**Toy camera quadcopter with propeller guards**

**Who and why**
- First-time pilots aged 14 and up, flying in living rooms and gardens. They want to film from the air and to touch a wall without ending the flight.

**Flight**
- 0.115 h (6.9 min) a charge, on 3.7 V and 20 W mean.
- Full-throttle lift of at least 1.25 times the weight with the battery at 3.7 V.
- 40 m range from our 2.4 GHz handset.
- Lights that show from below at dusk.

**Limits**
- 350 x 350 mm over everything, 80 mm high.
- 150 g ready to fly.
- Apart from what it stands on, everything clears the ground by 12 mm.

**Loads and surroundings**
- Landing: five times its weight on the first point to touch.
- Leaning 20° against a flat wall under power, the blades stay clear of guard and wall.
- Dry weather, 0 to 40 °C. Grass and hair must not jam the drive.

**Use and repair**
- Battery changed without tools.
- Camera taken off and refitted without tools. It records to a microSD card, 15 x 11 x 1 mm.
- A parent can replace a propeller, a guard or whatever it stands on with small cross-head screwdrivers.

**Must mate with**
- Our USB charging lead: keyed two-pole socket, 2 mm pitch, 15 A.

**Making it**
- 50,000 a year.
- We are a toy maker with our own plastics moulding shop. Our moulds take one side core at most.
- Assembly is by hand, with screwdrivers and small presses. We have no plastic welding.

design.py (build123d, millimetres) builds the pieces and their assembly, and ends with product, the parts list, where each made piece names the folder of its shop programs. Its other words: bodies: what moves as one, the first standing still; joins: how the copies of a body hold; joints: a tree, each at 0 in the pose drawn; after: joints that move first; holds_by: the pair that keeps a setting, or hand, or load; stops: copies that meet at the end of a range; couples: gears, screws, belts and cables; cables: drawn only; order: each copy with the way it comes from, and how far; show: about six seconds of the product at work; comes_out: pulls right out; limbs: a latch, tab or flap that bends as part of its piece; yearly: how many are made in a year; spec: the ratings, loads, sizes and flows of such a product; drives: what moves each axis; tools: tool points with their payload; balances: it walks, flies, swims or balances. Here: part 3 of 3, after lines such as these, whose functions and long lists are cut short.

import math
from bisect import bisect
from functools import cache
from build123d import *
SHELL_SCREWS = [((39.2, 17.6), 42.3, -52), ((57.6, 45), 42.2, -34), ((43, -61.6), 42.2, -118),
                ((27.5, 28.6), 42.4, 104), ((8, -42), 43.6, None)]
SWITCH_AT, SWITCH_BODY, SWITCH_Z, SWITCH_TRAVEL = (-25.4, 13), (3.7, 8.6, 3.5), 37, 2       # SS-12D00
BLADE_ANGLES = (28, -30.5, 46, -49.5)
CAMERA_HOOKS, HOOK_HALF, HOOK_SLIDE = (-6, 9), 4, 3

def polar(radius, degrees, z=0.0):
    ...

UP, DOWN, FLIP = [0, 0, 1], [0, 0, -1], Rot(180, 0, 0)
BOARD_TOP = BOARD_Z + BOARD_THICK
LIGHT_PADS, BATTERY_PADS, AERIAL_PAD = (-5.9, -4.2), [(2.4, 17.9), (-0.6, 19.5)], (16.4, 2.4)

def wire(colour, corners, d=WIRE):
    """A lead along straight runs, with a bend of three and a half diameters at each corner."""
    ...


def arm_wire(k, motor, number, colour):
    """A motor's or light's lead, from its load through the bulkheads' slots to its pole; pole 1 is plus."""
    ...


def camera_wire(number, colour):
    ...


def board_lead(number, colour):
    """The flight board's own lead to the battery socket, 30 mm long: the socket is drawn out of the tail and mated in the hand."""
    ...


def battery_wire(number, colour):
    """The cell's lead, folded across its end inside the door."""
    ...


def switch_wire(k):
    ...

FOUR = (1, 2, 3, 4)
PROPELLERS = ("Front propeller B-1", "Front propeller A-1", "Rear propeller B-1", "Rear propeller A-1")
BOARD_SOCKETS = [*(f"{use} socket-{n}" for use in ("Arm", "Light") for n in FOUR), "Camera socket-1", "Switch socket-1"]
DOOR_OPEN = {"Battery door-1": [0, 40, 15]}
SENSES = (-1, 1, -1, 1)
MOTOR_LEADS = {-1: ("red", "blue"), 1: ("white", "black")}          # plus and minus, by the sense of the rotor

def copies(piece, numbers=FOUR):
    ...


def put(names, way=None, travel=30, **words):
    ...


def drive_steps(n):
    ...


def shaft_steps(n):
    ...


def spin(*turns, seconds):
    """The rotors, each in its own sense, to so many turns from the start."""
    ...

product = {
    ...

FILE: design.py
    # Rails. VBAT: the protected cell through its 15 A plug, the board's lead at J1 and the 12 A fuse F1, 3.7 V, 5.4 A mean, 10.3 A peak.
    # VSW: VBAT through the 0.5 A resettable fuse F2 and the slide switch on J8, 0.27 A; the motors' current doesn't pass it. +3V0: regulator U2 from VSW, 40 mA.
    # Motors 1 to 4: the arm sockets J2 to J5, VBAT on pole 1, pole 2 switched low by Q1 to Q4 with flywheel diodes D1 to D4; 1.7 A in hover.
    # Seen on its shaft, a CW motor (red on plus) turns clockwise and a CCW motor (white on plus) anticlockwise. The shafts point down and
    # the gears reverse them, so the CW motors drive the clockwise rotors, front left and rear right.
    # The controller reads each motor's current on its shunt, R21 to R24, in every pulse, and cuts the duty back to 2.5 A, the rating of motor and plug.
    # A motor that draws this at under half duty for 0.3 s is blocked, and all four are stopped until the throttle is closed.
    # Lights: J9 to J12, VSW on pole 1, pole 2 switched low by Q5, 18 mA an arm. Camera: VSW, trigger and ground on poles 1, 2 and 3 of J6 and of the module, 0.16 A.
    # Gyro and accelerometer U3, barometer U4 (I2C) and the 2.4 GHz receiver U5 with its wire aerial sit on the board beside controller U1.
    # There is no brake, encoder or stop button: with the switch off the controller is dead, the gates are pulled down and the motors stop.
    "cables": [*(arm_wire(k, True, n, colour) for k in range(4) for n, colour in enumerate(MOTOR_LEADS[SENSES[k]], 1)),
               *(arm_wire(k, False, n, colour) for k in range(4) for n, colour in enumerate(("yellow", "grey"), 1)),
               *(camera_wire(n, colour) for n, colour in enumerate(("red", "red", "blue"), 1)),
               *(lead(n, colour) for lead in (board_lead, battery_wire) for n, colour in enumerate(("red", "black"), 1)), switch_wire(0), switch_wire(1),
               wire("white", [(*AERIAL_PAD, BOARD_TOP), (*AERIAL_PAD, BOARD_TOP + 4.6), (AERIAL_PAD[0] - 26.5, AERIAL_PAD[1], BOARD_TOP + 4.6)])],
    "order": [
        put("Lower shell-1"), put(copies("Light lens"), UP, 15), put(copies("Light board"), UP, 15), put(["Switch body-1", "Switch knob-1"], UP, 20), put("Foam pad-1", UP, 20),
        *(step for n in FOUR for step in drive_steps(n)),
        {"group": "board", "steps": [put("Flight board-1"), put(BOARD_SOCKETS, UP, 10)]},
        put("Bay roof-1", UP, 20), put("@board", UP, 20), put(copies("Board screw"), UP, 15), put(copies("Arm plug"), UP, 8),
        put([*copies("Light plug", (1, 2)), "Camera plug-1"], (0, -1, 0), 8), put(copies("Light plug", (3, 4)), (0, 1, 0), 8), put("Switch plug-1", (-1, 0, 0), 8),
        {"group": "top", "steps": [put("Upper shell-1"), put("Canopy-1", UP), {"put": ["Battery door-1"], "path": [[0, 0, 3], [0, 6, 0], [0, 0, 30]]}, put("Top panel-1", UP), put(copies("Deck screw"), DOWN)]},
        put("@top", UP, 35), put(copies("Shell screw", range(1, 2 * len(SHELL_SCREWS) + 1)), DOWN, 15),
        *(step for n in FOUR for step in shaft_steps(n)),
        put(copies("Gear cup"), DOWN, 15), put(copies("Cup screw", range(1, 9)), DOWN, 15),
        put(copies("Leg"), DOWN, 10), put(copies("Leg screw"), DOWN, 15), put("Camera damper-1", DOWN, 10),
        {"group": "camera", "steps": [put("Camera left-1"), put("Camera module-1", (-1, 0, 0), 20), put("Camera right-1", (-1, 0, 0), 20), put(copies("Camera screw", (1, 2)), (-1, 0, 0), 15),
                                      put("Camera bezel-1", (0, -1, 0), 8), put("Memory card-1", (0, 1, 0), 20)]},
        {"put": ["@camera"], "path": [[0, HOOK_SLIDE - 0.3, 0], [0, 0, -15]]}, put("Camera plug-2", (1, 0, 0), 8),
        put([*copies("Guard A", (1, 2)), *copies("Guard B", (1, 2))], UP), put(copies("Guard screw"), UP, 20),
        put(list(PROPELLERS), UP, 20), *(put(f"Propeller screw-{n}", polar(1, angle - 90), 10) for n, angle in zip(FOUR, BLADE_ANGLES)),
        put("Battery-1", (0, 1, 0), 55, aside=DOOR_OPEN),
        {"group": "plug", "steps": [put("Battery socket-1"), put("Battery plug-1", (1, 0, 0), 8)]}, put("@plug", (0, 1, 0), 20, aside=DOOR_OPEN),
    ],
    "show": [{"move": {"switch": SWITCH_TRAVEL}, "seconds": 0.4}, {"light": True, "seconds": 0.4},
             spin(1, 1, 1, 1, seconds=1), spin(5, 5, 5, 5, seconds=1.6), spin(8, 8, 9, 9, seconds=1.3), spin(12, 11, 13, 12, seconds=1.3)],
    "spec": {"size": [310, 310, 70], "grams": 120, "volts": 3.7, "watts": 20, "run_hours": 0.115},
}
